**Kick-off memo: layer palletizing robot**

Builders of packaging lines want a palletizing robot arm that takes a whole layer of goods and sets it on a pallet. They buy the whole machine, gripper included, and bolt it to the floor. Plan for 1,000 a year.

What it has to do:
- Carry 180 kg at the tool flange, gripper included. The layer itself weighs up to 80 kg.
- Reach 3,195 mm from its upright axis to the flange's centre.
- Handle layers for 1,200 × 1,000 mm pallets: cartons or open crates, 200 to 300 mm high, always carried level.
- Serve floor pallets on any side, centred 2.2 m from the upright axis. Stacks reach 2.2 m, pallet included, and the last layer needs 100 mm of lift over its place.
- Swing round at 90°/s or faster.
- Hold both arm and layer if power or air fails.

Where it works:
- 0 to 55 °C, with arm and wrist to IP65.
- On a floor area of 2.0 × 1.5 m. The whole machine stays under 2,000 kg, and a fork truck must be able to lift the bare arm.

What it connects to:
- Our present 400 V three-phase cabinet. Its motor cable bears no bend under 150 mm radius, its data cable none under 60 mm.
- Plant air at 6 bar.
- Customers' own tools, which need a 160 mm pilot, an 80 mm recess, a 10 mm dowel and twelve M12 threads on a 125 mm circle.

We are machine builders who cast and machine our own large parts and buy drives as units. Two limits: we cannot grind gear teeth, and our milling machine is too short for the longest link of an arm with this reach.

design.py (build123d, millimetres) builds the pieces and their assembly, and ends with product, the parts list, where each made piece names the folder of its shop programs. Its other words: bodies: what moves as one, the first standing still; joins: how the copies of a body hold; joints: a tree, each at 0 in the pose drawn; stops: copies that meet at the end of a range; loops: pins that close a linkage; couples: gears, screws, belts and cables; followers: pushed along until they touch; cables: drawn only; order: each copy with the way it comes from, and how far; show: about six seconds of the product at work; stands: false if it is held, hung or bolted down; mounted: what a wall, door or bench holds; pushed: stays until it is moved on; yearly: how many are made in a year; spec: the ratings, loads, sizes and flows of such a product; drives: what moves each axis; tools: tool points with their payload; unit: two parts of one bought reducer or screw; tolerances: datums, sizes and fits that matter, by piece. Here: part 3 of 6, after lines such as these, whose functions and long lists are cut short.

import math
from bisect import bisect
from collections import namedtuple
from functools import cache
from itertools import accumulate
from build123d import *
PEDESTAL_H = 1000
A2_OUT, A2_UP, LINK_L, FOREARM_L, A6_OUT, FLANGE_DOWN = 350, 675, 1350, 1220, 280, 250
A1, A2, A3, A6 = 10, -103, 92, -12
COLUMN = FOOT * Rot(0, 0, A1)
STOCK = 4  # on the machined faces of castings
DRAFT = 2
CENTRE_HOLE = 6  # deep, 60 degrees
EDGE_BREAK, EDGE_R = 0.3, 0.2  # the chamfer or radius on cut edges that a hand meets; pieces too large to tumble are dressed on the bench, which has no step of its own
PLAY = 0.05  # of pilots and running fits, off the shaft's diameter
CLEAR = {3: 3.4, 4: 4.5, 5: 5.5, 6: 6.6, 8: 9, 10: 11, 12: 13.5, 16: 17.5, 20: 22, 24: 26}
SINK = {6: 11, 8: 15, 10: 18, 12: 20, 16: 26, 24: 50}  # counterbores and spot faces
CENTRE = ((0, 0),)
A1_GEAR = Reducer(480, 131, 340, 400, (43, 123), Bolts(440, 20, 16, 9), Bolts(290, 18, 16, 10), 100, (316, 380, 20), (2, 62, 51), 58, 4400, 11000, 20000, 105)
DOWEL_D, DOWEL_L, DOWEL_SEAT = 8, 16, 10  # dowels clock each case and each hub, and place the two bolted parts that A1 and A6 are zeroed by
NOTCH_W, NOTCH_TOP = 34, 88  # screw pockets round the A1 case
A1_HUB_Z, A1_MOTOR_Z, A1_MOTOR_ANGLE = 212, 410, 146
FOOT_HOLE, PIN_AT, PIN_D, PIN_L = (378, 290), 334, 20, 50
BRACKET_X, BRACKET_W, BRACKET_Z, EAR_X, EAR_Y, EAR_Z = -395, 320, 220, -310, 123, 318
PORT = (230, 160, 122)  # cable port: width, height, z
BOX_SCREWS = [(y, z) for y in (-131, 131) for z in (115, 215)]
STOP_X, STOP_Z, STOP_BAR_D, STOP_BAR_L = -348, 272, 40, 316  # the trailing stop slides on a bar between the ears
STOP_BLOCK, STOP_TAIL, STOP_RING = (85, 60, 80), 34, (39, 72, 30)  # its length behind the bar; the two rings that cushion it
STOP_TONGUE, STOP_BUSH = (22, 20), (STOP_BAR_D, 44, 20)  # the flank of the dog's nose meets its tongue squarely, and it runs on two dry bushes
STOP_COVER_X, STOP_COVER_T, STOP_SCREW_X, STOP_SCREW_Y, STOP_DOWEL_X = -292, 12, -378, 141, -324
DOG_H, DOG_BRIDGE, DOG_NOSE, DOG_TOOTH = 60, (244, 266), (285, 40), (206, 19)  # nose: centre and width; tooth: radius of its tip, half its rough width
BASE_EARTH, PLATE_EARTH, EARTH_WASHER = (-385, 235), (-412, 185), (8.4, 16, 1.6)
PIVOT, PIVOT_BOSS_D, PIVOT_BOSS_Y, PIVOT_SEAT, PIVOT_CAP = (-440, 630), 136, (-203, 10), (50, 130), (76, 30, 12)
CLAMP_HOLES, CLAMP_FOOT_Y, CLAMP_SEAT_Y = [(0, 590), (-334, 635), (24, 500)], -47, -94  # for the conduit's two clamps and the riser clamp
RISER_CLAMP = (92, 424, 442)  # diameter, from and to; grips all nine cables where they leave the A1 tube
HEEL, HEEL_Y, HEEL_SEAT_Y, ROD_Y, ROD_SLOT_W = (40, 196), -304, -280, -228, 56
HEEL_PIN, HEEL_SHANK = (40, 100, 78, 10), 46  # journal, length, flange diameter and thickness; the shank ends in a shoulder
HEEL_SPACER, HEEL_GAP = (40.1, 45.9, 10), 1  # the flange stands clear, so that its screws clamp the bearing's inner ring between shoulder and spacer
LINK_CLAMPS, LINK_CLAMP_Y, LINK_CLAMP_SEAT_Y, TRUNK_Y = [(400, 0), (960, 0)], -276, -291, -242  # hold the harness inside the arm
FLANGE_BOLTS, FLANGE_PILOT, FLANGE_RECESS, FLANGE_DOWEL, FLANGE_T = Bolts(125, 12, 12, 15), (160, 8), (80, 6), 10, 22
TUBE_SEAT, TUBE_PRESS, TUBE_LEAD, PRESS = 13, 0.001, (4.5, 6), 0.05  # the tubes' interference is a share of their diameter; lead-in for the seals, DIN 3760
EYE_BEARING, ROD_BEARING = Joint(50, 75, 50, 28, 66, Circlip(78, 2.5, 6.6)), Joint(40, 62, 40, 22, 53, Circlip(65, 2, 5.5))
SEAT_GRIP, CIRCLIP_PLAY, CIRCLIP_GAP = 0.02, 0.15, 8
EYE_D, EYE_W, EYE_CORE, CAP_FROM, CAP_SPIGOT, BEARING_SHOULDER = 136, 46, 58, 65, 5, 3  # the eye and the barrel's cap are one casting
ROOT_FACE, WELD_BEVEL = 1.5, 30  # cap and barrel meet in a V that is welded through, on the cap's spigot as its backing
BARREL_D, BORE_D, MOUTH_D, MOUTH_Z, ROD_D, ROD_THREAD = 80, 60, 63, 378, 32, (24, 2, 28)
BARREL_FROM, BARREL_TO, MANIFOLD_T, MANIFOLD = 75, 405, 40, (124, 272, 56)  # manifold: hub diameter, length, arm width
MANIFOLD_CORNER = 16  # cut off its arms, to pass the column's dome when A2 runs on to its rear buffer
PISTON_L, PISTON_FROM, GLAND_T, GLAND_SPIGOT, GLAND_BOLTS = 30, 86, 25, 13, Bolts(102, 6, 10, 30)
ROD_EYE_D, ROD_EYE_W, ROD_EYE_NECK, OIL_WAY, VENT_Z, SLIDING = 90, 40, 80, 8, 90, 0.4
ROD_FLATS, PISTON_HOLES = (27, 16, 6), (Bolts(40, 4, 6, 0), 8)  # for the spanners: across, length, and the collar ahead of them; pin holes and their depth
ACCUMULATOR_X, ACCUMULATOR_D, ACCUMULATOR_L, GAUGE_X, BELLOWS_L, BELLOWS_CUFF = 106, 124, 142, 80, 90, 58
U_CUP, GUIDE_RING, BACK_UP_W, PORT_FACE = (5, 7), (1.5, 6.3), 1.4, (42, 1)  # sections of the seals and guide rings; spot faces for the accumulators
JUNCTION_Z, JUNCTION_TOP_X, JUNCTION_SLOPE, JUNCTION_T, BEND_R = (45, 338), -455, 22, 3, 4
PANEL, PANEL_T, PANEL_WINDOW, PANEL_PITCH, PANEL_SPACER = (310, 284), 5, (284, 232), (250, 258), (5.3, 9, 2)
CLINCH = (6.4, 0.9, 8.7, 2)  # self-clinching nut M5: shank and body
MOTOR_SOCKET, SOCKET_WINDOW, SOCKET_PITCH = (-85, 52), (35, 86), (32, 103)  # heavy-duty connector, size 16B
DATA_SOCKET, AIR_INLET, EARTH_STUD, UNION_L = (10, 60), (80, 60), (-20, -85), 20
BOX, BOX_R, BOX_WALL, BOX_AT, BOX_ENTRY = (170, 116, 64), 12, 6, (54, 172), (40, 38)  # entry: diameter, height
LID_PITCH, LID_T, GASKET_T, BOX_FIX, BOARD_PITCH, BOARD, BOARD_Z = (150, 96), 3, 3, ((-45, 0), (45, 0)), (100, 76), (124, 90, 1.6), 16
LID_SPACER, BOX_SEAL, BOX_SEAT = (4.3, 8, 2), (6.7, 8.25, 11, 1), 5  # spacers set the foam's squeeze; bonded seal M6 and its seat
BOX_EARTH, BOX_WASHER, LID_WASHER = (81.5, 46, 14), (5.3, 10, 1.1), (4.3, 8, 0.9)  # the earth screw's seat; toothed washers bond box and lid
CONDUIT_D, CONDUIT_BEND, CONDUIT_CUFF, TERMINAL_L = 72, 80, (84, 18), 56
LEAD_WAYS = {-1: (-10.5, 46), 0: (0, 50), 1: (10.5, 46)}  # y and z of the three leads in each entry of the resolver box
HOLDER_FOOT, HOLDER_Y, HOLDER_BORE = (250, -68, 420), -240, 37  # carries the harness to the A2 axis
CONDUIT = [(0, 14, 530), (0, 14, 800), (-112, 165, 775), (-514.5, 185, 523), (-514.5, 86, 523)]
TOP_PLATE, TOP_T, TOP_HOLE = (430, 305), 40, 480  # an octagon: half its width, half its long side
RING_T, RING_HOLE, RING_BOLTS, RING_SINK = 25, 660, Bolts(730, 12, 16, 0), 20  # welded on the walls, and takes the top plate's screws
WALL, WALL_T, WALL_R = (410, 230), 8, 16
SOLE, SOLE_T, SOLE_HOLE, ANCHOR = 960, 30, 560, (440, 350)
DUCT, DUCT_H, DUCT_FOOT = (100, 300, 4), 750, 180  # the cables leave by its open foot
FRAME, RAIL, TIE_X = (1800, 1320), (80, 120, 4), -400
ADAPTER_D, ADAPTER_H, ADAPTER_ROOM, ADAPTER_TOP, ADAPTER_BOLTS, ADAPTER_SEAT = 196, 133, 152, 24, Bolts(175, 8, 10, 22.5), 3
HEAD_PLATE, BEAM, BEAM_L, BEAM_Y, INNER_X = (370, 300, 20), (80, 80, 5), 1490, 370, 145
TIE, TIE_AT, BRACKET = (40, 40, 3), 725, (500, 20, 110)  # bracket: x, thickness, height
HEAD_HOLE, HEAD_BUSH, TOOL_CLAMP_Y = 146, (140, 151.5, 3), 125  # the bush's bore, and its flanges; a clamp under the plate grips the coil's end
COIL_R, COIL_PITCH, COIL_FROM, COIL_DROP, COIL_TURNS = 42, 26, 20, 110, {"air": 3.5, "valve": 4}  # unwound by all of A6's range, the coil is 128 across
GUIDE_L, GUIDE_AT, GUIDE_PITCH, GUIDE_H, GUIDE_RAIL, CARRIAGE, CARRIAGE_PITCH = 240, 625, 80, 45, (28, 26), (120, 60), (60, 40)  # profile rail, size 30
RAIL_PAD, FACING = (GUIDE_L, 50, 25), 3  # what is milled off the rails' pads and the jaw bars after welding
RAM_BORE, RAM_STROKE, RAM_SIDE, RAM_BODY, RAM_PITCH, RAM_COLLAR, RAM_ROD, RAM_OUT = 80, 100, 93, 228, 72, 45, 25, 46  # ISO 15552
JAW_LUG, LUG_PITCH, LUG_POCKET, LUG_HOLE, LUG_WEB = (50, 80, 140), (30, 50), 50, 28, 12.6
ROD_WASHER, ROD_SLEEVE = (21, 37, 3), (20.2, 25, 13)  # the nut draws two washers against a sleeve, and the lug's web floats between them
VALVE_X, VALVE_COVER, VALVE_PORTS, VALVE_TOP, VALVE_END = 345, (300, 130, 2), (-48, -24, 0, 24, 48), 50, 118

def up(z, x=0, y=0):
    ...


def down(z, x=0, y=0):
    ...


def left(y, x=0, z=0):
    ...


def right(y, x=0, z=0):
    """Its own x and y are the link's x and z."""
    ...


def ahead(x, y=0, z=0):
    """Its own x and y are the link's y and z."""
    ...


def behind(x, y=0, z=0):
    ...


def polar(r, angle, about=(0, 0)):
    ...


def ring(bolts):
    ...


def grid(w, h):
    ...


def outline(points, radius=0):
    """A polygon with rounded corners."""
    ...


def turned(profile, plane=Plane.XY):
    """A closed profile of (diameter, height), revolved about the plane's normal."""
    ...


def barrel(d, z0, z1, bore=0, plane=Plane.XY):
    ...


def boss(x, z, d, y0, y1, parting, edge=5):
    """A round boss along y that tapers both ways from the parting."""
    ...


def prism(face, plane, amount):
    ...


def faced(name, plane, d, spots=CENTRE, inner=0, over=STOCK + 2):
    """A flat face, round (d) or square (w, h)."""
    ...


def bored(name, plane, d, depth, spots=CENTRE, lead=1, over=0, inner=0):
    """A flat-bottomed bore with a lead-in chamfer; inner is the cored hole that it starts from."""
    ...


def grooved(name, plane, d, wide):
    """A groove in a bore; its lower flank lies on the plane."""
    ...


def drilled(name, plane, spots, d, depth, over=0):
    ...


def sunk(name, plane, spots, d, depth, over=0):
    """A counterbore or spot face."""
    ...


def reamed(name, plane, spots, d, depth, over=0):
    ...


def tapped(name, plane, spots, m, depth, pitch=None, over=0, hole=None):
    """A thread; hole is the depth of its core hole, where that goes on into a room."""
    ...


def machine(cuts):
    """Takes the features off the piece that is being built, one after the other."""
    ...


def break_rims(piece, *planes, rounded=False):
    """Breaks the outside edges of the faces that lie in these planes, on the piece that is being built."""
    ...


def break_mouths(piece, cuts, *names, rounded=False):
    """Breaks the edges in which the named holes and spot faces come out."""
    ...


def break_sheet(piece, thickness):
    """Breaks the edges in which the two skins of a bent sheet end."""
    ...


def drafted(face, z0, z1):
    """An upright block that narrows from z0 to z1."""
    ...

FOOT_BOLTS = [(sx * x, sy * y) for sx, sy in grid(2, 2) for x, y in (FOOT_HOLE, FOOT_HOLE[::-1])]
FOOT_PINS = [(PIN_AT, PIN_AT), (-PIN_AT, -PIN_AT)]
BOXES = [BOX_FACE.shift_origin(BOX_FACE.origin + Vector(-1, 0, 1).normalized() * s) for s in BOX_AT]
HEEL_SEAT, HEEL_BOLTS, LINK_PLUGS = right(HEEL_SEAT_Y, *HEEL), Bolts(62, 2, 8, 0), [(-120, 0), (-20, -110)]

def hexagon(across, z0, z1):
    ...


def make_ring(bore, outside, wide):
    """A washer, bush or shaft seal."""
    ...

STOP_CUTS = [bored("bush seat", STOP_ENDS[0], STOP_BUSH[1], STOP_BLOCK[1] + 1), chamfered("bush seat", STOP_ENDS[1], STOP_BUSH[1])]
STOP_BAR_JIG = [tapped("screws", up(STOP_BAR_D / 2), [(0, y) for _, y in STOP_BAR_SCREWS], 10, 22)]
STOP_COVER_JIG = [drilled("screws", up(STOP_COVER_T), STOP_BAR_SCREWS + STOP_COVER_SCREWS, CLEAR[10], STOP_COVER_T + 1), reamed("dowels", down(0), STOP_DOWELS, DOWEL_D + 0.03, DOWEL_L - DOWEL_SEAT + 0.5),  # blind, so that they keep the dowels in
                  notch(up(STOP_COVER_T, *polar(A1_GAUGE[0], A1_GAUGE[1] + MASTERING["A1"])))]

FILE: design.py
def stop_outline():
    (long, wide, _), (reach, thick) = STOP_BLOCK, STOP_TONGUE
    side = [(-long / 2, wide / 2), (long / 2 - reach, wide / 2), (long / 2 - reach, thick / 2), (long / 2, thick / 2)]
    return outline(side + [(x, -y) for x, y in side[::-1]], 2)


def make_trailing_stop():
    with BuildPart() as stop:
        add(prism(stop_outline(), Plane.XY, STOP_BLOCK[2]))
        machine(STOP_CUTS)
    return stop.part


def make_stop_bar():
    with BuildPart() as bar:
        Cylinder((STOP_BAR_D - PLAY) / 2, STOP_BAR_L, rotation=(90, 0, 0))
        machine(STOP_BAR_JIG)
    return bar.part


def stop_cover_blank():
    return outline([(x, side * (BRACKET_W / 2 - 1)) for x, side in ((BRACKET_X + 1, -1), (STOP_COVER_X, -1), (STOP_COVER_X, 1), (BRACKET_X + 1, 1))], 6)


def make_stop_cover():
    with BuildPart() as cover:
        add(prism(stop_cover_blank(), Plane.XY, STOP_COVER_T))
        break_rims(cover, down(0), up(STOP_COVER_T))
        machine(STOP_COVER_JIG)
    return cover.part


# The dog's two teeth fill two screw pockets of the A1 case and take the blow; two long case screws hold it up
DOG_ANGLES, DOG_Z, DOG_CUTTER = (-A1_GEAR.case_bolts.start, A1_GEAR.case_bolts.start), A1_HUB_Z + NOTCH_TOP - DOG_H, 16
DOG_SCREWS, DOG_FLANK_H = [polar(A1_GEAR.case_bolts.circle / 2, angle) for angle in DOG_ANGLES], NOTCH_TOP - A1_GEAR.flange[0] + 2
DOG_CUTS = [drilled("screws", up(DOG_H), DOG_SCREWS, CLEAR[16], DOG_H + 1)]


def on_tooth(r, v, angle=DOG_ANGLES[1]):
    return polar(v, angle + 90, polar(r, angle))


# the cutter's way along each flank
DOG_FLANKS = [[on_tooth(r, side * (NOTCH_W - 2 * PLAY + DOG_CUTTER) / 2, angle) for r in (DOG_TOOTH[0] - DOG_CUTTER / 2, A1_GEAR.d / 2)] for angle in DOG_ANGLES for side in (-1, 1)]


def dog_outline():
    """With stock on its flanks and its nose."""
    (tip, half), (x, wide), (near, far) = DOG_TOOTH, DOG_NOSE, DOG_BRIDGE
    side = [(near, on_tooth(near, -half)[1]), on_tooth(tip + 7, -half), on_tooth(tip, -10), on_tooth(tip, 10), on_tooth(tip + 7, half), on_tooth(far - 6, half),
            (far, wide - 10), (far + 10, wide / 2), (x + DOG_H / 2 + 2, wide / 2)]
    return outline(side + [(u, -v) for u, v in side[::-1]], 2)


def make_stop_dog():
    x, wide = DOG_NOSE
    with BuildPart() as part:
        add(prism(dog_outline(), Plane.XY, DOG_H))
        with BuildSketch(up(DOG_H)):
            for start, end in DOG_FLANKS:
                SlotCenterPoint((Vector(start) + Vector(end)) / 2, end, DOG_CUTTER)
        extrude(amount=-DOG_FLANK_H, mode=Mode.SUBTRACT)
        with BuildSketch(right(0, x, DOG_H / 2)):  # round nose
            Rectangle(DOG_H, 2 * DOG_H, align=(Align.MIN, Align.CENTER))
            Circle(DOG_H / 2, mode=Mode.SUBTRACT)
        extrude(amount=wide, both=True, mode=Mode.SUBTRACT)
        machine(DOG_CUTS)
    return part.part


PIN_PROFILE = [(PIN_D - 2, 0), (PIN_D + PRESS, 2), (PIN_D + PRESS, PIN_L / 2 - 1), (PIN_D - PLAY, PIN_L / 2), (PIN_D - PLAY, PIN_L - 4), (PIN_D - 4, PIN_L)]
PIN_LAND, PIN_FACET, PIN_FLATS_FROM = 4, math.tan(math.radians(30)), PIN_L / 2 - 1  # a diamond pin: in the base it bears on two lands only, across the line of the pins
PIN_WAIST = PIN_LAND / 2 + PIN_FACET * math.sqrt(PIN_D**2 - PIN_LAND**2) / 2
PIN_DIAMOND = [(PIN_WAIST / PIN_FACET, 0), (0, PIN_WAIST), (-PIN_WAIST / PIN_FACET, 0), (0, -PIN_WAIST)]


def solid_of(profile):
    """A turned piece with no bore."""
    return turned([(0, profile[0][1]), *profile, (0, profile[-1][1])])


def make_locating_pin():
    with BuildPart() as pin:
        add(solid_of(PIN_PROFILE))
    return pin.part


def make_flattened_pin():
    with BuildPart() as pin:
        add(solid_of(PIN_PROFILE))
        with BuildSketch(up(PIN_FLATS_FROM)):
            Circle(PIN_D)
            Polygon(*PIN_DIAMOND, align=None, mode=Mode.SUBTRACT)
        extrude(amount=PIN_L, mode=Mode.SUBTRACT)
    return pin.part


# ================================================================ counterbalance: z runs along the rod from the rear pivot
HEEL_AT = (Pos(A2_OUT, 0, A2_UP) * Rot(0, A2, 0) * Pos(HEEL[0], ROD_Y, HEEL[1])).position
PIVOT_AT = Vector(PIVOT[0], ROD_Y, PIVOT[1])
BALANCER_L = (HEEL_AT - PIVOT_AT).length
BALANCER_MIN = math.dist(PIVOT, (A2_OUT, A2_UP)) - math.hypot(*HEEL)
BALANCER = COLUMN * Plane(PIVOT_AT, x_dir=(HEEL_AT - PIVOT_AT).cross(Vector(0, 1, 0)), z_dir=HEEL_AT - PIVOT_AT).location
ROD_L = round(BALANCER_MIN - ROD_EYE_NECK - PISTON_FROM - PISTON_L)  # between its shoulders
ROD = BALANCER * Pos(0, 0, BALANCER_L - ROD_EYE_NECK - ROD_L)
MANIFOLD_Z = BARREL_TO - MANIFOLD_T
Groove = namedtuple("Groove", "d z0 z1")


def bearing_seat(plane, joint, wide, cored=0):
    """Seat, shoulder and circlip groove for a spherical bearing, in the middle of an eye whose face lies on the plane."""
    rim = (wide - joint.ring) / 2
    return [bored("bearing seat", plane, joint.d - SEAT_GRIP, wide - rim, inner=cored), bored("throat", plane.offset(rim - wide), joint.d - 2 * BEARING_SHOULDER, rim + 1, lead=0, inner=cored),
            grooved("circlip", plane.offset(-rim), joint.clip.groove, joint.clip.thick + CIRCLIP_PLAY)]


@cache
def make_inner_ring(joint):
    """z = 0 is the bearing's middle."""
    with BuildPart() as inner:
        Sphere(joint.ball / 2 - PLAY)
        Cylinder(joint.ball, joint.ring + 4, mode=Mode.INTERSECT)
        Cylinder(joint.bore / 2 + 3, joint.wide)
        Cylinder(joint.bore / 2, joint.wide, mode=Mode.SUBTRACT)
    return inner.part


@cache
def make_outer_ring(joint):
    with BuildPart() as outer:
        Cylinder(joint.d / 2, joint.ring)
        Sphere(joint.ball / 2, mode=Mode.SUBTRACT)
    return outer.part


@cache
def make_circlip(joint):
    """It lies on the outer ring's face; its plier lugs are left off."""
    groove, thick, wide = joint.clip
    with BuildPart() as clip:
        with BuildSketch(up(joint.ring / 2)):
            Circle(groove / 2)
            with Locations((0, -wide / 5)):
                Circle(groove / 2 - 0.8 * wide, mode=Mode.SUBTRACT)
            Rectangle(CIRCLIP_GAP, groove, align=(Align.CENTER, Align.MAX), mode=Mode.SUBTRACT)
        extrude(amount=thick)
    return clip.part


EYE_CUTS = bearing_seat(left(EYE_W / 2), EYE_BEARING, EYE_W, EYE_CORE)
ROOT_D, CAP_TO = BORE_D + 2 * ROOT_FACE, BARREL_FROM + CAP_SPIGOT
BEVEL_L = round((BARREL_D - ROOT_D) / 2 * math.tan(math.radians(WELD_BEVEL)), 1)
CAP_PROFILE = [(BORE_D - 1.2, CAP_TO), (BORE_D - 0.2, CAP_TO - 0.5), (BORE_D - 0.2, BARREL_FROM), (ROOT_D, BARREL_FROM), (BARREL_D, BARREL_FROM - BEVEL_L)]


def eye_casting():
    """The cap is flattened to the eye's width where it passes the horn; its shoulder and its end have draft."""
    lean, end = BARREL_D * math.tan(math.radians(DRAFT)), CAP_TO + STOCK - 1
    with BuildPart() as eye:
        with BuildSketch(Plane.YZ) as side:
            half = [(EYE_W / 2, EYE_D / 3), (EYE_W / 2, CAP_FROM), (BARREL_D, CAP_FROM + lean), (BARREL_D, end - lean)]
            Polygon(*half, (0, end), *((-y, z) for y, z in half[::-1]), align=None)
            fillet(side.vertices().group_by(Axis.Y)[1], 4)
        extrude(amount=BARREL_D, both=True)
        add(barrel(BARREL_D, 0, end + 1), mode=Mode.INTERSECT)
        add(boss(0, 0, EYE_D, -EYE_W / 2, EYE_W / 2, 0, 2))
        fillet(eye.edges().filter_by(GeomType.BSPLINE).filter_by_position(Axis.Z, 0, CAP_FROM - 6).sort_by(SortBy.LENGTH)[-4:], 4)
        add([boss(0, 0, EYE_CORE + 2, *sorted((0, y)), y, 0) for y in (-EYE_W / 2, EYE_W / 2)], mode=Mode.SUBTRACT)
    return eye.part


def make_cylinder_eye():
    with BuildPart() as eye:
        add(eye_casting())
        add(turned([(0, CAP_TO), *CAP_PROFILE, (BARREL_D + 2, BARREL_FROM - BEVEL_L), (BARREL_D + 2, CAP_TO + STOCK), (0, CAP_TO + STOCK)]), mode=Mode.SUBTRACT)
        machine(EYE_CUTS)
    return eye.part


PORT_Z = MANIFOLD_Z + MANIFOLD_T / 2 + 1
VENT = behind(-BARREL_D / 2, 0, VENT_Z)  # lets the room behind the piston breathe
BARREL_JIG = [*(drilled("oil ports", plane, CENTRE, OIL_WAY, 12) for plane in (ahead(BARREL_D / 2, 0, PORT_Z), behind(-BARREL_D / 2, 0, PORT_Z))), tapped("vent", VENT, CENTRE, 6, 12, hole=14)]


def ramp(d0, d1):
    """Length of a 15 degree lead-in for a seal."""
    return round((d0 - d1) / 2 / math.tan(math.radians(15)), 1)


# the oil ports open into the wider mouth, where the piston's seal passes without touching
BARREL_INSIDE = [(MOUTH_D + 2, BARREL_TO), (MOUTH_D, BARREL_TO - ramp(2, 0)), (MOUTH_D, MOUTH_Z), (BORE_D, MOUTH_Z - ramp(MOUTH_D, BORE_D)), (BORE_D, BARREL_FROM)]
BARREL_BEVEL = [(ROOT_D, BARREL_FROM), (BARREL_D, BARREL_FROM + BEVEL_L)]


def make_cylinder_barrel():
    with BuildPart() as tube:
        add(turned([*BARREL_BEVEL, (BARREL_D, BARREL_TO), *BARREL_INSIDE]))
        machine(BARREL_JIG)
    return tube.part


def manifold_outline():
    hub, long, wide = MANIFOLD
    face = (Face(Wire.make_circle(hub / 2)) + outline(grid(long, wide))).faces()[0]
    face = face.chamfer_2d(MANIFOLD_CORNER, MANIFOLD_CORNER, [v for v in face.vertices() if abs(v.X) > hub / 2])
    return face.fillet_2d(8, [v for v in face.vertices() if abs(abs(v.Y) - wide / 2) < 1e-3])

WELD_GROOVE = 4  # for the seam that shuts the oil ways off from the gland's face
ACCUMULATORS = [(side * ACCUMULATOR_X, 0) for side in (-1, 1)]
MANIFOLD_ENDS = [ahead(MANIFOLD[1] / 2, 0, PORT_Z - MANIFOLD_Z), behind(-MANIFOLD[1] / 2, 0, PORT_Z - MANIFOLD_Z)]
GAUGE_PORT = right(-MANIFOLD[2] / 2, GAUGE_X, PORT_Z - MANIFOLD_Z)
MANIFOLD_CUTS = [bored("barrel seat", up(MANIFOLD_T), BARREL_D + 0.2, MANIFOLD_T + 1, lead=WELD_GROOVE, inner=BARREL_D - 8), tapped("gland screws", up(MANIFOLD_T), ring(GLAND_BOLTS), GLAND_BOLTS.m, 20),
                 faced("port faces", down(PORT_FACE[1]), PORT_FACE[0], ACCUMULATORS, over=PORT_FACE[1]), tapped("accumulators", down(PORT_FACE[1]), ACCUMULATORS, 18, 15, 1.5, hole=20)]
MANIFOLD_JIG = [*(drilled("oil way", plane, CENTRE, OIL_WAY, (MANIFOLD[1] - BARREL_D) / 2 + 1) for plane in MANIFOLD_ENDS),
                *(tapped("plug", plane, CENTRE, 12, 12, 1.5) for plane in MANIFOLD_ENDS), tapped("gauge", GAUGE_PORT, CENTRE, 10, 12, 1, hole=26)]


def make_manifold():
    with BuildPart() as manifold:
        add(prism(manifold_outline(), Plane.XY, MANIFOLD_T))
        machine(MANIFOLD_CUTS + MANIFOLD_JIG)
    return manifold.part


GLAND_D = MANIFOLD[0] - 4
GLAND_OUTSIDE = [(MOUTH_D - 2, -GLAND_SPIGOT), (MOUTH_D - 0.1, 1.5 - GLAND_SPIGOT), (MOUTH_D - 0.1, 0), (GLAND_D - 1, 0), (GLAND_D, 0.5), (GLAND_D, GLAND_T - 11.5), (GLAND_D - 1, GLAND_T - 11),
                 (BORE_D, GLAND_T - 11), (BORE_D, GLAND_T - 1), (BORE_D - 2, GLAND_T)]
GLAND_GROOVE, ROD_SEAL_GROOVE, WIPER_GROOVE = Groove(MOUTH_D - 4.8, -10.4, -5), Groove(ROD_D + 2 * U_CUP[0], -0.5, U_CUP[1]), Groove(ROD_D + 8, 18.5, 22.5)
ROD_GUIDE_GROOVES = [Groove(ROD_D + 2 * GUIDE_RING[0], z, z + GUIDE_RING[1]) for z in (-10.5, 10)]
PISTON_GROOVE, PISTON_GUIDE_GROOVES = Groove(BORE_D - 2 * U_CUP[0], -12 - U_CUP[1], -11.5), [Groove(BORE_D - 2 * GUIDE_RING[0], z, z + GUIDE_RING[1]) for z in (-28, -8.3)]
GLAND_INSIDE = [(ROD_D + 2, -GLAND_SPIGOT), (ROD_D + SLIDING, 1 - GLAND_SPIGOT), (ROD_D + SLIDING, WIPER_GROOVE.z0), (ROD_D + 3.5, WIPER_GROOVE.z0), (ROD_D + 3.5, GLAND_T)]
GLAND_CUTS = [drilled("screws", up(GLAND_T - 11), ring(GLAND_BOLTS), CLEAR[10], GLAND_T - 10)]


def make_gland():
    with BuildPart() as gland:
        add(turned(GLAND_OUTSIDE + GLAND_INSIDE[::-1]))
        add([barrel(MOUTH_D + 1, *GLAND_GROOVE[1:], GLAND_GROOVE.d), *(barrel(*groove) for groove in (ROD_SEAL_GROOVE, WIPER_GROOVE, *ROD_GUIDE_GROOVES))], mode=Mode.SUBTRACT)
        machine(GLAND_CUTS)
    return gland.part


@cache
def make_u_cup(bore):
    """z = 0 is its heel; its lips face the oil, and are drawn as moulded, proud of the groove."""
    outside, high = bore + 2 * U_CUP[0], U_CUP[1]
    with BuildPart() as seal:
        add(turned([(bore, 0), (outside, 0), (outside, high / 2), (outside + 0.8, high), (outside - 3, high), (bore + U_CUP[0], high / 2), (bore + 3, high), (bore - 0.8, high), (bore, high / 2)]))
    return seal.part


def make_wiper():
    """z = 0 is the floor of its groove."""
    d, high = WIPER_GROOVE.d, WIPER_GROOVE.z1 - WIPER_GROOVE.z0
    with BuildPart() as wiper:
        add(turned([(ROD_D + 1, 0), (d, 0), (d, high), (ROD_D + 3.5, high), (ROD_D + 2, high + 3), (ROD_D, high + 3), (ROD_D + 1, high)]))
    return wiper.part


RELIEF = 4  # behind each thread of the rod; the piston's holds an O-ring, which keeps the oil out of the thread
PISTON_OUTSIDE = [(BORE_D - 2, -PISTON_L), (BORE_D - SLIDING, 1 - PISTON_L), (BORE_D - SLIDING, -1), (BORE_D - 2, 0)]
PISTON_INSIDE = [(ROD_THREAD[0] + 3, 0), (ROD_THREAD[0] + 2, -0.5), (ROD_THREAD[0] + 2, -RELIEF)]
# Piston and eye are tightened to 350 N m, which draws each on to its shoulder with 73 kN against a pull of 61 at most; the rod is held by its flats
PISTON_JIG = [drilled("pin holes", down(-PISTON_L), ring(PISTON_HOLES[0]), PISTON_HOLES[0].m, PISTON_HOLES[1])]
ROD_NECK = [(ROD_D, ROD_L - sum(ROD_FLATS[1:]) - 4), (ROD_D - 1, ROD_L - sum(ROD_FLATS[1:]) - 2)]  # the gland's seals pass over the flats without touching
ROD_CUTS = [faced("flat", plane(side * ROD_FLATS[0] / 2, 0, ROD_L - ROD_FLATS[2] - ROD_FLATS[1] / 2), (ROD_D, ROD_FLATS[1]), over=(ROD_D - ROD_FLATS[0]) / 2) for plane, side in ((ahead, 1), (behind, -1))]


def make_piston():
    with BuildPart() as piston:
        add(turned([(ROD_THREAD[0], -PISTON_L), *PISTON_OUTSIDE, *PISTON_INSIDE, (ROD_THREAD[0], -RELIEF)]))
        add([barrel(BORE_D, z0, z1, d) for d, z0, z1 in (PISTON_GROOVE, *PISTON_GUIDE_GROOVES)], mode=Mode.SUBTRACT)
        machine(PISTON_JIG)
    return piston.part


def rod_end(z, way):
    m, pitch, long = ROD_THREAD
    return [(ROD_D, z - way), (ROD_D - 1, z), (m - 1.5 * pitch, z), (m - 1.5 * pitch, z + way * RELIEF), (m, z + way * RELIEF), (m, z + way * (long - 1.5)), (m - 3, z + way * long)]


def make_piston_rod():
    with BuildPart() as rod:
        add(solid_of(rod_end(0, -1)[::-1] + ROD_NECK + rod_end(ROD_L, 1)[1:]))
        machine(ROD_CUTS)
    return rod.part


def rod_eye_outline():
    face = (Face(Wire.make_circle(ROD_EYE_D / 2)) + outline([(-ROD_EYE_NECK - 2, -22), (0, -26), (0, 26), (-ROD_EYE_NECK - 2, 22)])).faces()[0]
    return face.fillet_2d(20, [v for v in face.vertices() if -ROD_EYE_D / 2 < v.X < 0])


ROD_EYE_END = behind(-ROD_EYE_NECK, 0, ROD_EYE_W / 2)
ROD_EYE_CUTS = [*bearing_seat(up(ROD_EYE_W), ROD_BEARING, ROD_EYE_W), faced("rod shoulder", ROD_EYE_END, (48, ROD_EYE_W + 2), over=3), tapped("rod", ROD_EYE_END, CENTRE, ROD_THREAD[0], 32, ROD_THREAD[1])]


def make_rod_eye():
    with BuildPart() as eye:
        add(prism(rod_eye_outline(), Plane.XY, ROD_EYE_W))
        machine(ROD_EYE_CUTS)
    return eye.part


PIVOT_HEAD = EYE_BEARING.bore + 12  # clamps the bearing's inner ring to the horn
PIVOT_PIN = [(PIVOT_HEAD - 2, -EYE_BEARING.wide - 8), (PIVOT_HEAD, -EYE_BEARING.wide - 7), (PIVOT_HEAD, -EYE_BEARING.wide), (PIVOT_SEAT[0] - PLAY, -EYE_BEARING.wide),
             (PIVOT_SEAT[0] - PLAY, PIVOT_SEAT[1] - 4), (PIVOT_SEAT[0] - 2, PIVOT_SEAT[1] - 2)]
PIVOT_THREAD = tapped("cap screw", up(PIVOT_SEAT[1] - 2), CENTRE, 16, 38)


def make_pivot_pin():
    with BuildPart() as pin:
        add(solid_of(PIVOT_PIN))
        machine([PIVOT_THREAD])
    return pin.part


PIVOT_CAP_OUTSIDE = [(PIVOT_CAP[0] - 3, 0), (PIVOT_CAP[0] - 2, 0.5), (PIVOT_CAP[0] - 2, PIVOT_CAP[2] - 1), (PIVOT_CAP[0] - 4, PIVOT_CAP[2])]


def make_pivot_cap():
    with BuildPart() as cap:
        add(turned([(CLEAR[16], 0), *PIVOT_CAP_OUTSIDE, (CLEAR[16], PIVOT_CAP[2])]))
    return cap.part


HEEL_STEP = HEEL_SEAT_Y - HEEL_GAP - ROD_Y + ROD_BEARING.wide / 2  # of the shoulder, from the flange
HEEL_PROFILE = [(HEEL_PIN[0] - 2, -HEEL_PIN[1]), (HEEL_PIN[0] - PLAY, 2 - HEEL_PIN[1]), (HEEL_PIN[0] - PLAY, HEEL_STEP), (HEEL_SHANK - PLAY, HEEL_STEP), (HEEL_SHANK - PLAY, 0),
                (HEEL_PIN[2], 0), (HEEL_PIN[2], HEEL_PIN[3] - 1), (HEEL_PIN[2] - 2, HEEL_PIN[3])]
HEEL_PIN_JIG = [drilled("screws", up(HEEL_PIN[3]), ring(HEEL_BOLTS), CLEAR[8], HEEL_PIN[3] + 1)]


def make_heel_pin():
    with BuildPart() as pin:
        add(solid_of(HEEL_PROFILE))
        add(turned([(0, 0), (2 * CENTRE_HOLE * math.tan(math.radians(30)), 0), (0, CENTRE_HOLE)], up(-HEEL_PIN[1])), mode=Mode.SUBTRACT)
        machine(HEEL_PIN_JIG)
    return pin.part


def make_heel_spacer():
    return make_ring(*HEEL_SPACER)


def make_accumulator():
    """Welded diaphragm accumulator; z = 0 is the face of its oil port."""
    r, start = ACCUMULATOR_D / 2, 16
    with BuildPart() as vessel:
        with BuildSketch(Plane.XZ):
            with BuildLine():
                Polyline((20, start), (20, 0), (9, 0), (9, -12), (4, -12), (4, start + 4))
                Spline((4, start + 4), (r - 16, start + 22), (r - 5, start + ACCUMULATOR_L / 2), (r - 16, start + ACCUMULATOR_L - 22), (0, start + ACCUMULATOR_L - 5))
                Polyline((0, start + ACCUMULATOR_L - 5), (0, start + ACCUMULATOR_L + 16), (15, start + ACCUMULATOR_L + 16), (15, start + ACCUMULATOR_L))
                Spline((15, start + ACCUMULATOR_L), (r - 12, start + ACCUMULATOR_L - 19), (r, start + ACCUMULATOR_L / 2), (r - 12, start + 19), (20, start))
            make_face()
        revolve(axis=Axis.Z)
    return vessel.part


def make_gauge():
    with BuildPart() as gauge:
        add(turned([(0, -10), (10, -10), (10, 0), (16, 0), (16, 36), (52, 36), (52, 62), (47, 62), (47, 59), (0, 59)]))
    return gauge.part


def make_hex_plug(m, long, across, high):
    """A vent or a bursting disc in its holder."""
    with BuildPart() as plug:
        add([barrel(m, -long, 0), hexagon(across, 0, high)])
        add(barrel(m / 2, -long, high - 2), mode=Mode.SUBTRACT)
    return plug.part


def make_bellows():
    """Guards the rod where it leaves the gland; it is drawn closed up, and does not follow the rod out."""
    folds = [(d, 10 + (BELLOWS_L - 18) * k / 12) for k, d in enumerate([62, 48] * 6 + [56])]
    with BuildPart() as bellows:
        add(turned([(BELLOWS_CUFF, 0), (BORE_D + 5, 0), (BORE_D + 5, 10), *((d + 3, z + 1) for d, z in folds), (ROD_D + 5, BELLOWS_L), (ROD_D + 0.4, BELLOWS_L), (ROD_D + 0.4, BELLOWS_L - 3),
                    *((d - 2, z) for d, z in folds[:0:-1]), (BELLOWS_CUFF, 10)]))
    return bellows.part


# ================================================================ junction box at the base's rear
def bent(corners, thickness, radius):
    """The section of a bent sheet: corners run along its outside, with the metal on their left."""
    normals = [Vector(a[1] - b[1], b[0] - a[0]).normalized() for a, b in zip(corners, corners[1:])]
    mitres = [normals[0], *((a + b) / (1 + a.dot(b)) for a, b in zip(normals, normals[1:])), normals[-1]]
    inside = [tuple(Vector(*p) + n * thickness)[:2] for p, n in zip(corners, mitres)]
    face = outline(corners + inside[::-1])
    for points, r in ((corners, radius + thickness), (inside, radius)):
        face = face.fillet_2d(r, [v for v in face.vertices() if any(math.dist((v.X, v.Y), p) < 1e-3 for p in points[1:-1])])
    return face


JUNCTION_HALF = BRACKET_W / 2
JUNCTION_FOOT_X = JUNCTION_TOP_X - (JUNCTION_Z[1] - JUNCTION_Z[0]) * math.tan(math.radians(JUNCTION_SLOPE))
HOOD = [(BRACKET_X, JUNCTION_Z[1]), (JUNCTION_TOP_X, JUNCTION_Z[1]), (JUNCTION_FOOT_X, JUNCTION_Z[0]), (BRACKET_X, JUNCTION_Z[0])]
PANEL_FACE = Plane(((JUNCTION_TOP_X + JUNCTION_FOOT_X) / 2, 0, sum(JUNCTION_Z) / 2), x_dir=(0, -1, 0), z_dir=(-math.cos(math.radians(JUNCTION_SLOPE)), 0, math.sin(math.radians(JUNCTION_SLOPE))))
HOOD_JIG = [drilled("clinch nuts", PANEL_FACE, grid(*PANEL_PITCH), CLINCH[0], JUNCTION_T + 1)]


def junction_side():
    """The side wall, which lies just inside the hood."""
    gap = JUNCTION_T + 0.3
    low, high = JUNCTION_Z[0] + JUNCTION_T, JUNCTION_Z[1] - JUNCTION_T
    slope = lambda z: JUNCTION_TOP_X - (JUNCTION_Z[1] - z) * math.tan(math.radians(JUNCTION_SLOPE)) + gap / math.cos(math.radians(JUNCTION_SLOPE))
    return [(BRACKET_X, low), (BRACKET_X, high), (slope(high) + 4, high), (slope(high - 4), high - 4), (slope(low + 8), low + 8), (slope(low) + 8, low)]


JUNCTION_SECTION = [(JUNCTION_FOOT_X, -JUNCTION_HALF), (BRACKET_X, -JUNCTION_HALF), (BRACKET_X, JUNCTION_HALF), (JUNCTION_FOOT_X, JUNCTION_HALF)]
JUNCTION_WINDOW = (PORT[0] - 20, PORT[1] - 40, PORT[2] + 10)


def make_junction_box():
    with BuildPart() as box:
        add(prism(bent(JUNCTION_SECTION, JUNCTION_T, BEND_R), Plane.XY, JUNCTION_Z[1]))
        add(prism(outline(junction_side()), right(JUNCTION_HALF), BRACKET_W), mode=Mode.INTERSECT)
        break_sheet(box, JUNCTION_T)
        add(prism(outline(grid(*JUNCTION_WINDOW[:2]), 20), behind(BRACKET_X, 0, JUNCTION_WINDOW[2]), JUNCTION_T), mode=Mode.SUBTRACT)
        add([barrel(CLEAR[8], 0, JUNCTION_T, plane=behind(BRACKET_X, y, z)) for y, z in BOX_SCREWS], mode=Mode.SUBTRACT)
    return box.part


def make_junction_hood():
    with BuildPart() as hood:
        add(prism(bent(HOOD, JUNCTION_T, BEND_R), right(JUNCTION_HALF), BRACKET_W))
        break_sheet(hood, JUNCTION_T)
        add(prism(outline(grid(*PANEL_WINDOW), 10), PANEL_FACE, -JUNCTION_T), mode=Mode.SUBTRACT)
        machine(HOOD_JIG)
    return hood.part


PANEL_THREADS = [(DATA_SOCKET, 24, 1.5), (AIR_INLET, 16, 1.5), (EARTH_STUD, 8, 1.25)]
SOCKET_SCREWS = [(MOTOR_SOCKET[0] + u, MOTOR_SOCKET[1] + v) for u, v in grid(*SOCKET_PITCH)]
PANEL_JIG = [tapped("motor socket", up(PANEL_T), SOCKET_SCREWS, 4, PANEL_T + 2), *(tapped("inlet", up(PANEL_T), [at], m, PANEL_T + 3, pitch) for at, m, pitch in PANEL_THREADS)]


def panel_blank():
    face = outline(grid(*PANEL), 6) - outline(grid(*SOCKET_WINDOW), 3).moved(Pos(*MOTOR_SOCKET))
    return face.cut(*(Face(Wire.make_circle(CLEAR[5] / 2, up(0, *at))) for at in grid(*PANEL_PITCH))).faces()[0]


def make_connector_panel():
    with BuildPart() as panel:
        add(prism(panel_blank(), Plane.XY, PANEL_T))
        break_rims(panel, down(0), up(PANEL_T))
        machine(PANEL_JIG)
    return panel.part


PANEL_GASKET_HOLE = PANEL_SPACER[1] + 0.2


def make_panel_gasket():
    with BuildPart() as gasket:
        with BuildSketch():
            RectangleRounded(*PANEL, 6)
            RectangleRounded(*PANEL_WINDOW, 10, mode=Mode.SUBTRACT)
            with Locations(*grid(*PANEL_PITCH)):
                Circle(PANEL_GASKET_HOLE / 2, mode=Mode.SUBTRACT)
        extrude(amount=GASKET_T)
    return gasket.part


def make_entry_plate():
    """Shuts the junction box's window; its holes are narrower than the cables, and grip them."""
    (w, h, z), plane = JUNCTION_WINDOW, behind(BRACKET_X)
    with BuildPart() as plate:
        with BuildSketch(plane):
            with Locations((0, z)):
                RectangleRounded(w + 1, h + 1, 20)
        extrude(amount=JUNCTION_T)
        with BuildSketch(plane.offset(JUNCTION_T)):
            with Locations((0, z)):
                RectangleRounded(w + 12, h + 12, 26)
        extrude(amount=5)
        add([barrel(SIZES[name] - 1, 0, JUNCTION_T + 5, plane=behind(BRACKET_X, *inlet[2:])) for name, inlet in INLETS.items()], mode=Mode.SUBTRACT)
    return plate.part


def make_motor_socket():
    with BuildPart() as socket:
        add([prism(outline(grid(44, 113), 4), Plane.XY, 4), prism(outline(grid(43, 93), 5), up(4), 25), prism(outline(grid(33, 82), 2), up(-16), 16)])
        with Locations(*grid(*SOCKET_PITCH)):
            Cylinder(CLEAR[4] / 2, 8, mode=Mode.SUBTRACT)
    return socket.part


def make_motor_plug():
    """Hood with a side entry and its two locking levers."""
    with BuildPart() as plug:
        add(prism(outline([(-46.5, 29), (46.5, 29), (46.5, 92), (-28, 104), (-46.5, 84)], 6), ahead(-21.5), 43))
        add(barrel(38, 44, 72, plane=right(0, 0, 66)))
        add([prism(outline(grid(54, 12), 3), up(30, 0, y), 26) for y in (-34, 34)])
    return plug.part


def make_data_socket():
    with BuildPart() as socket:
        add(turned([(0, -14), (24, -14), (24, 0), (32, 0), (32, 26), (26, 28), (26, 62), (16, 70), (0, 70)]))
    return socket.part


@cache
def make_air_fitting(m, hose, long=8):
    """A long one is a bulkhead union, and takes a hose at both ends."""
    with BuildPart() as fitting:
        add([barrel(m, -long, 0), hexagon(m + 3, 0, 8), barrel(hose + 6, 8, 22)])
        add(barrel(hose - 2, -long, 22), mode=Mode.SUBTRACT)
    return fitting.part


# ================================================================ the two boxes under the column's horn
LID_SCREWS, BOARD_SCREWS = grid(*LID_PITCH), grid(*BOARD_PITCH)
BOX_ENTRIES = [ahead(BOX[0] / 2, 0, BOX_ENTRY[1]), behind(-BOX[0] / 2, 0, BOX_ENTRY[1])]
BOX_EARTH_SEAT = ahead(*BOX_EARTH)


def box_outside():
    face = outline(grid(*BOX[:2]), BOX_R)
    return drafted(face, BOX[2] + 2, -2)


def box_room():
    face = outline(grid(BOX[0] - 2 * BOX_WALL, BOX[1] - 2 * BOX_WALL), 6).cut(*(Face(Wire.make_circle(8, up(0, *at))) for at in LID_SCREWS)).faces().sort_by(SortBy.AREA)[-1]
    room = drafted(face.fillet_2d(3, [v for v in face.vertices()]), BOX[2] + 2, BOX_WALL)
    room = room.fillet(2, room.edges().group_by(Axis.Z)[0])
    return room.cut(*(turned([(0, 0), (14, 0), (12, BOARD_Z + 2), (0, BOARD_Z + 2)], up(0, *at)) for at in BOARD_SCREWS))


BOX_CUTS = [faced("back", down(0), (BOX[0] + 4, BOX[1] + 4), over=3), faced("rim", up(BOX[2]), (BOX[0] + 4, BOX[1] + 4), over=3), sunk("board posts", up(BOARD_Z), BOARD_SCREWS, 14, 0, over=3),
            tapped("lid screws", up(BOX[2]), LID_SCREWS, 4, 14), tapped("board screws", up(BOARD_Z), BOARD_SCREWS, 3, 8), sunk("seal seats", up(BOX_SEAT), BOX_FIX, 14, 0, over=2),
            drilled("fixing", up(BOX_SEAT), BOX_FIX, CLEAR[6], BOX_WALL + 1),
            *(sunk("cable entry", plane, CENTRE, BOX_ENTRY[0], BOX_WALL + 4, over=1) for plane in BOX_ENTRIES),
            sunk("earth face", BOX_EARTH_SEAT, CENTRE, 14, 0, over=3), tapped("earth screw", BOX_EARTH_SEAT, CENTRE, 5, 11)]


@cache
def make_electrical_box():
    with BuildPart() as box:
        add(box_outside())
        add(box_room(), mode=Mode.SUBTRACT)
        machine(BOX_CUTS)
    return box.part


def lid_blank(hole=CLEAR[4]):
    return outline(grid(*BOX[:2]), BOX_R).cut(*(Face(Wire.make_circle(hole / 2, up(0, *at))) for at in LID_SCREWS)).faces()[0]


@cache
def make_box_lid():
    with BuildPart() as lid:
        add(prism(lid_blank(), Plane.XY, LID_T))
    return lid.part


GASKET_WINDOW = [(sx * x, sy * y) for sx, sy, flip in ((1, 1, 1), (-1, 1, -1), (-1, -1, 1), (1, -1, -1)) for x, y in ((79, 32), (59, 52))[::flip]]
GASKET_HOLE = LID_SPACER[1] + 0.2


@cache
def make_lid_gasket():
    with BuildPart() as gasket:
        add(prism(lid_blank(GASKET_HOLE), Plane.XY, GASKET_T))
        add(prism(outline(GASKET_WINDOW), Plane.XY, GASKET_T), mode=Mode.SUBTRACT)
    return gasket.part


@cache
def make_bonded_seal_lip():
    """It stands proud of its steel ring until the screw is tight."""
    bore, web, _, thick = BOX_SEAL
    with BuildPart() as lip:
        add(turned([(bore, 0.3), (bore + 0.4, -0.15), (bore + 0.8, -0.15), (web, 0), (web, thick), (bore + 0.8, thick + 0.15), (bore + 0.4, thick + 0.15), (bore, thick - 0.3)]))
    return lip.part


# the cables' diameters, and each one's place in the A1 tube and in the bundle that runs up the arm
SIZES = {"A1": 14, "A2": 14, "A3": 14, "A5": 11, "A6": 11, "air": 10, "valve": 7, "data": 9, "resolver": 8, "earth": 7}
A1_LANES = {"A1": (-27, 18), "A2": (27, 18), "A3": (0, 14), "A5": (-13, 9), "A6": (13, 9), "air": (-7, -1), "valve": (5, -1), "data": (-22, -16), "earth": (20, -16)}
LANES = {"A3": (0, 0), "A5": polar(12.5, 0), "A6": polar(12.5, 54), "air": polar(12.5, 106), "valve": polar(11.5, 152), "A3 resolver": polar(12, 200), "A5 resolver": polar(12, 250), "A6 resolver": polar(12, 300)}
# each cable's way from the panel to the base: start, depth behind the panel, y and z in the entry plate
INLETS = {"A1": ((-93, 22), 11, 88, 110), "A2": ((-93, 52), 11, 92, 140), "A3": ((-93, 80), 11, 88, 166), "A5": ((-77, 30), 11, 66, 122), "A6": ((-77, 64), 11, 68, 152),
          "air": (AIR_INLET, UNION_L - PANEL_T, -60, 160), "valve": ((-77, 84), 11, 66, 176), "data": (DATA_SOCKET, 9, -12, 160), "earth": (EARTH_STUD, 9.4, 20, 100)}
ONWARD = ("A3", "A5", "A6", "air", "valve")  # these pass through the conduit and the terminal block
INTO_BOX = (BOXES[1].from_local_coords((TERMINAL_L / 2, 0, BOX_ENTRY[1])), BOXES[1].from_local_coords((-TERMINAL_L / 2, 0, BOX_ENTRY[1])))


def lane(corners, across, u, v):
    """A run beside the given one, u along across and v square to it at the start; it keeps its place round every corner."""
    corners = [Vector(c) for c in corners]
    ways = [(b - a).normalized() for a, b in zip(corners, corners[1:])]
    across = (Vector(across) - ways[0] * Vector(across).dot(ways[0])).normalized()
    out = [corners[0] + across * u + ways[0].cross(across) * v]
    for corner, into, on_from in zip(corners[1:], ways, ways[1:] + ways[-1:]):
        mitre = into + on_from
        out.append(out[-1] + into * ((corner - out[-1]).dot(mitre) / into.dot(mitre)))
    return out


def conduit_lane(name):
    u, v = A1_LANES[name]
    return lane([*CONDUIT[:-1], INTO_BOX[0]], (1, 0, 0), u, v - 8)


@cache
def make_lead_grommet():
    """Its three holes are narrower than the leads, and grip them."""
    with BuildPart() as grommet:
        add(barrel(BOX_ENTRY[0] + 1, -BOX_WALL - 1, -1))
        add([barrel(SIZES["resolver"] - (1 if y else 0.5), -BOX_WALL - 1, -1, plane=up(0, y, z - BOX_ENTRY[1])) for y, z in LEAD_WAYS.values()], mode=Mode.SUBTRACT)
    return grommet.part


def bundle_grommet(spots):
    """Its holes are narrower than the cables, and grip them."""
    with BuildPart() as grommet:
        add(barrel(BOX_ENTRY[0] + 1, -BOX_WALL - 1, -1))
        add([barrel(SIZES[name] - 1, -BOX_WALL - 1, -1, plane=up(0, *spot)) for name, spot in zip(ONWARD, spots)], mode=Mode.SUBTRACT)
    return grommet.part


def make_conduit_grommet():
    return bundle_grommet([(off.X, -off.Z) for off in (conduit_lane(name)[-1] - INTO_BOX[0] for name in ONWARD)])


def make_harness_grommet():
    return bundle_grommet([LANES[name] for name in ONWARD])


def make_resolver_board():
    with BuildPart() as board:
        add(prism(outline(grid(*BOARD[:2])), Plane.XY, BOARD[2]))
        with Locations(*BOARD_SCREWS):
            Cylinder(1.6, 10, mode=Mode.SUBTRACT)
    return board.part


def make_terminal_block():
    """Spring terminals for the cores that go on into the arm, and a union for the air hose."""
    with BuildPart() as block:
        add(prism(outline(grid(BOARD[0] - 10, BOARD[1] - 4), 4), Plane.XY, 1.6))
        with Locations(up(1.6)):
            with GridLocations(1, 8.2, 1, 10):
                Box(TERMINAL_L, 8, 42, align=(Align.CENTER, Align.CENTER, Align.MIN))
        with Locations(*BOARD_SCREWS):
            Cylinder(1.7, 10, mode=Mode.SUBTRACT)
    return block.part


def conduit_path():
    return Wire(FilletPolyline(*CONDUIT, radius=CONDUIT_BEND).edges())


def make_conduit():
    path = conduit_path()
    with BuildPart() as conduit:
        with BuildSketch(Plane(path @ 0, z_dir=path % 0)):
            Circle(CONDUIT_D / 2)
            Circle(CONDUIT_D / 2 - 3, mode=Mode.SUBTRACT)
        sweep(path=path)
        add(barrel(CONDUIT_CUFF[0], -CONDUIT_CUFF[1], 0, CONDUIT_D - 2, Plane(path @ 1, z_dir=path % 1)))
    return conduit.part


def clamp_plane(k):
    """Where the conduit's first or third straight passes a hole in the horn."""
    (x, z), a, b = CLAMP_HOLES[k], Vector(CONDUIT[2 * k]), Vector(CONDUIT[2 * k + 1])
    way = (b - a).normalized()
    return Plane(a + way * ((z - a.Z) / way.Z), z_dir=way)


def make_harness_holder(high):
    """A lined ring on a spacer bolt; z = 0 is its foot."""
    with BuildPart() as holder:
        add([barrel(12, -18, 0), hexagon(22, 0, high - HOLDER_BORE / 2), barrel(HOLDER_BORE + 12, -12, 12, plane=ahead(0, 0, high))])
        add(barrel(HOLDER_BORE, -14, 14, plane=ahead(0, 0, high)), mode=Mode.SUBTRACT)
    return holder.part


@cache
def make_link_clamp():
    """A lined ring on a tapped foot; z = 0 is the foot's face."""
    high = TRUNK_Y - LINK_CLAMP_Y
    with BuildPart() as clamp:
        add([barrel(22, 0, high - HOLDER_BORE / 2), barrel(HOLDER_BORE + 12, -12, 12, plane=ahead(0, 0, high))])
        add([barrel(HOLDER_BORE, -14, 14, plane=ahead(0, 0, high)), barrel(8, 0, 12)], mode=Mode.SUBTRACT)
    return clamp.part


def make_conduit_clamp(k):
    """A ring on a post that stands on the horn's wall."""
    plane, (x, z) = clamp_plane(k), CLAMP_HOLES[k]
    with BuildPart() as clamp:
        add(barrel(CONDUIT_D + 14, -16, 16, plane=plane))
        add(barrel(22, CLAMP_FOOT_Y, plane.origin.Y - CONDUIT_D / 2, plane=left(0, x, z)))
        add([barrel(CONDUIT_D, -20, 20, plane=plane), barrel(8, CLAMP_FOOT_Y, CLAMP_FOOT_Y + 20, plane=left(0, x, z))], mode=Mode.SUBTRACT)
    return clamp.part


def make_riser_clamp():
    """A lined plate with a hole for each cable, on an angle foot that stands on the horn's wall."""
    (d, z0, z1), (x, z) = RISER_CLAMP, CLAMP_HOLES[2]
    with BuildPart() as clamp:
        add([barrel(d, z0, z1), barrel(22, CLAMP_FOOT_Y, CLAMP_FOOT_Y + 22, plane=left(0, x, z))])
        add(prism(outline([(x - 9, z0), (x + 9, z0), (x + 9, z), (x - 9, z)]), right(CLAMP_FOOT_Y), -14))
        add([barrel(SIZES[name], z0, z1, plane=up(0, *spot)) for name, spot in A1_LANES.items()], mode=Mode.SUBTRACT)
        add(barrel(8, CLAMP_FOOT_Y, CLAMP_FOOT_Y + 20, plane=left(0, x, z)), mode=Mode.SUBTRACT)
    return clamp.part


def make_lead_clamp(leads):
    """A lined clamp on a spacer bolt; z = 0 is its foot, and each lead (name, x, z) runs along y."""
    with BuildPart() as clamp:
        add([barrel(8, -12, 0), hexagon(17, 0, min(z - SIZES[name] / 2 for name, _, z in leads) - 1)])
        add([barrel(SIZES[name] + 10, -10, 10, plane=left(0, x, z)) for name, x, z in leads])
        add([barrel(SIZES[name], -10, 10, plane=left(0, x, z)) for name, x, z in leads], mode=Mode.SUBTRACT)
    return clamp.part


# ================================================================ pedestal and floor frame
def octagon(half, side):
    return [(half, -side), (half, side), (side, half), (-side, half), (-half, side), (-half, -side), (-side, -half), (side, -half)]


def disc(d, at=(0, 0)):
    return Face(Wire.make_circle(d / 2, up(0, *at)))


def top_blank():
    return (outline(octagon(*TOP_PLATE), 20) - disc(TOP_HOLE)).faces()[0]


# small holes that screw it to the machine's table
TOP_TOOLING = [drilled("tooling holes", up(TOP_T), grid(2 * TOP_PLATE[0] - 200, 200), 9, TOP_T + 1, over=2)]
TOP_CUTS = [faced("foot tracks", up(TOP_T - 2), (2 * TOP_PLATE[0] + 2, 260), [(0, -302), (0, 302)], over=3), reamed("locating pins", up(TOP_T - 2), FOOT_PINS, PIN_D, PIN_L / 2),
            sunk("ring screw heads", up(TOP_T), ring(RING_BOLTS), SINK[RING_BOLTS.m], RING_SINK)]
TOP_JIG = [tapped("anchor bolts", up(TOP_T - 2), FOOT_BOLTS, 24, TOP_T + 4), drilled("ring screws", up(TOP_T - RING_SINK), ring(RING_BOLTS), CLEAR[RING_BOLTS.m], TOP_T - RING_SINK + 1),
           tapped("earth screw", up(TOP_T - 2), [PLATE_EARTH], 8, 18)]
RING_JIG = [tapped("top plate screws", up(RING_T), ring(RING_BOLTS), RING_BOLTS.m, RING_T + 4)]


def make_top_plate():
    with BuildPart() as plate:
        add(prism(top_blank(), Plane.XY, TOP_T))
        machine(TOP_TOOLING + TOP_CUTS + TOP_JIG)
        break_rims(plate, down(0), up(TOP_T - 2), up(TOP_T), rounded=True)
        break_mouths(plate, TOP_TOOLING + TOP_CUTS + TOP_JIG, "tooling holes", "ring screw heads", "anchor bolts", rounded=True)
    return plate.part


def ring_blank():
    return (outline(octagon(*WALL), WALL_R + WALL_T) - disc(RING_HOLE)).faces()[0]


def make_top_ring():
    with BuildPart() as plate:
        add(prism(ring_blank(), Plane.XY, RING_T))
        machine(RING_JIG)
    return plate.part


WALL_H = PEDESTAL_H - SOLE_T - RING_T - TOP_T + 2
WALL_CORNERS = [(WALL[0], 0), *octagon(*WALL)[1:5], (-WALL[0], 0)]


@cache
def make_pedestal_wall():
    with BuildPart() as wall:
        add(prism(bent(WALL_CORNERS, WALL_T, WALL_R), Plane.XY, WALL_H))
    return wall.part


def sole_blank():
    return (outline(grid(SOLE, SOLE), 20) - disc(SOLE_HOLE)).faces()[0]


ANCHORS = [(sx * x, sy * y) for sx, sy in grid(2, 2) for x, y in (ANCHOR, ANCHOR[::-1])]
SOLE_JIG = [drilled("floor anchors", up(SOLE_T), ANCHORS, 25, SOLE_T + 1)]


def make_sole_plate():
    with BuildPart() as plate:
        add(prism(sole_blank(), Plane.XY, SOLE_T))
        break_rims(plate, down(0), up(SOLE_T))
        machine(SOLE_JIG)
        break_mouths(plate, SOLE_JIG, "floor anchors")
    return plate.part


@cache
def box_section(size, long, mitre=0):
    """A length of hollow section along x, centred and deburred; mitred ends are shorter toward +y."""
    w, h, wall = size
    with BuildPart() as bar:
        with BuildSketch(Plane.YZ):
            RectangleRounded(w, h, 1.5 * wall)
            RectangleRounded(w - 2 * wall, h - 2 * wall, 0.5 * wall, mode=Mode.SUBTRACT)
        extrude(amount=long / 2 + (w if mitre else 0), both=True)
        if mitre:
            tip = w / 2 + PLAY  # the mitre's point is rounded off
            add(prism(outline([(-long / 2 - tip, -tip), (long / 2 + tip, -tip), (long / 2 - w, w), (w - long / 2, w)], EDGE_R), up(-h), 2 * h), mode=Mode.INTERSECT)
        else:
            ends = bar.faces().sort_by(Axis.X)
            chamfer(ends[0].edges() + ends[-1].edges(), EDGE_BREAK)
    return bar.part


LONG_RAIL_L, SHORT_RAIL_L, FRAME_TIE_L = FRAME[0] - RAIL[0], FRAME[1] - RAIL[0], (FRAME[1] - SOLE) / 2 - RAIL[0]


def make_long_rail():
    return box_section(RAIL, LONG_RAIL_L, 45)


def make_short_rail():
    return box_section(RAIL, SHORT_RAIL_L, 45)


def make_frame_tie():
    return box_section(RAIL, FRAME_TIE_L)


def make_cable_duct():
    return box_section(DUCT, DUCT_H)


# ================================================================ gripper
BEAM_TOP = ADAPTER_SEAT - ADAPTER_H - HEAD_PLATE[2]
BEAM_Z, BEAM_BOTTOM, SPAN = BEAM_TOP - BEAM[1] / 2, BEAM_TOP - BEAM[1], 2 * BEAM_Y - BEAM[0]
PAD_T, ROD_END_X = RAIL_PAD[2] - FACING, BRACKET[0] + RAM_OUT + RAM_STROKE
JAW_TOP, LUG_X = BEAM_BOTTOM - PAD_T - GUIDE_H, ROD_END_X + ROD_WASHER[2] + (ROD_SLEEVE[2] - LUG_WEB + JAW_LUG[0]) / 2  # of the lug's middle
FRAME_DOWEL = (ADAPTER_BOLTS.circle / 2, 0)
ADAPTER_OUTSIDE = [(ADAPTER_D - 2, -ADAPTER_H), (ADAPTER_D, 1 - ADAPTER_H), (ADAPTER_D, 5), (ADAPTER_D - 2, 6)]
ADAPTER_INSIDE = [(ADAPTER_ROOM, -ADAPTER_H), (ADAPTER_ROOM, -ADAPTER_TOP), (60, -ADAPTER_TOP), (60, 0), (FLANGE_PILOT[0], 0), (FLANGE_PILOT[0], 5), (FLANGE_PILOT[0] + 2, 6)]
ADAPTER_CUTS = [drilled("flange screws", up(0), ring(FLANGE_BOLTS), CLEAR[12], ADAPTER_TOP + 1), reamed("dowel", up(0), [(FLANGE_BOLTS.circle / 2, 0)], FLANGE_DOWEL + 0.03, 12),
                tapped("frame screws", down(-ADAPTER_H), ring(ADAPTER_BOLTS), 10, 27), reamed("frame dowel", down(-ADAPTER_H), [FRAME_DOWEL], DOWEL_D, DOWEL_SEAT)]


def make_adapter():
    with BuildPart() as adapter:
        add(turned(ADAPTER_OUTSIDE + ADAPTER_INSIDE[::-1]))
        machine(ADAPTER_CUTS)
    return adapter.part


def head_blank():
    return (outline(grid(*HEAD_PLATE[:2]), 10) - disc(HEAD_HOLE - 6)).faces()[0]


HEAD_WEB = HEAD_PLATE[2] - ADAPTER_SEAT
TOOL_LEADS = tuple((name, 0, BEAM_TOP - COIL_FROM + COIL_DROP + COIL_PITCH * turns) for name, turns in COIL_TURNS.items())  # they leave the coil this far under the plate
HEAD_CUTS = [bored("adapter seat", up(HEAD_PLATE[2]), ADAPTER_D + 0.1, ADAPTER_SEAT, inner=HEAD_HOLE - 8), bored("bush seat", up(HEAD_WEB), HEAD_HOLE, HEAD_WEB + 0.5, lead=0, inner=HEAD_HOLE - 8)]

HEAD_JIG = [drilled("adapter screws", up(HEAD_WEB), ring(ADAPTER_BOLTS), CLEAR[10], HEAD_PLATE[2]), reamed("dowel", up(HEAD_WEB), [FRAME_DOWEL], DOWEL_D + 0.03, HEAD_PLATE[2]),
            tapped("lead clamp", up(HEAD_PLATE[2]), [(COIL_R, TOOL_CLAMP_Y)], 8, HEAD_PLATE[2] + 3)]


def make_head_plate():
    with BuildPart() as plate:
        add(prism(head_blank(), Plane.XY, HEAD_PLATE[2]))
        break_rims(plate, down(0), up(HEAD_PLATE[2]))
        machine(HEAD_CUTS + HEAD_JIG)
    return plate.part


def make_head_bush():
    """Lines the head plate's hole, through which the coil hangs; z = 0 is the plate's underside."""
    bore, outside, flange = HEAD_BUSH
    with BuildPart() as bush:
        add(barrel(outside, -flange, HEAD_WEB + flange, bore))
        fillet(bush.edges().filter_by(GeomType.CIRCLE).group_by(SortBy.RADIUS)[0], flange)
        add(barrel(outside, 0, HEAD_WEB, HEAD_HOLE + 0.5), mode=Mode.SUBTRACT)
    return bush.part


GUIDE_HOLES = [(GUIDE_PITCH * k, 0) for k in (-1, 0, 1)]
VALVE_SCREWS, COVER_SCREWS = [(-36, -10), (36, 10)], [(VALVE_X + x, 22) for x in (-120, 0, 120)]
BEAM_JIG = [drilled("room for the taps", down(-BEAM[1] / 2), [(side * GUIDE_AT + x, 0) for side in (-1, 1) for x, _ in GUIDE_HOLES], CLEAR[10], BEAM[2] + 1)]
PAD_SEAT_W = (RAIL_PAD[1] + GUIDE_RAIL[0]) / 2  # what is left beside it is the rail's reference edge
PAD_CUTS = [faced("rail seat", up(PAD_T, 0, (RAIL_PAD[1] - PAD_SEAT_W) / 2), (RAIL_PAD[0], PAD_SEAT_W), over=FACING)]
PAD_JIG = [tapped("rail screws", up(PAD_T), GUIDE_HOLES, 8, PAD_T + 3, hole=PAD_T + 5)]
VALVE_JIG = [tapped("valve screws", up(BEAM[1] / 2, VALVE_X), VALVE_SCREWS, 4, BEAM[2] + 2), tapped("cover screws", left(BEAM[0] / 2), [(x, -z) for x, z in COVER_SCREWS], 5, BEAM[2] + 2)]
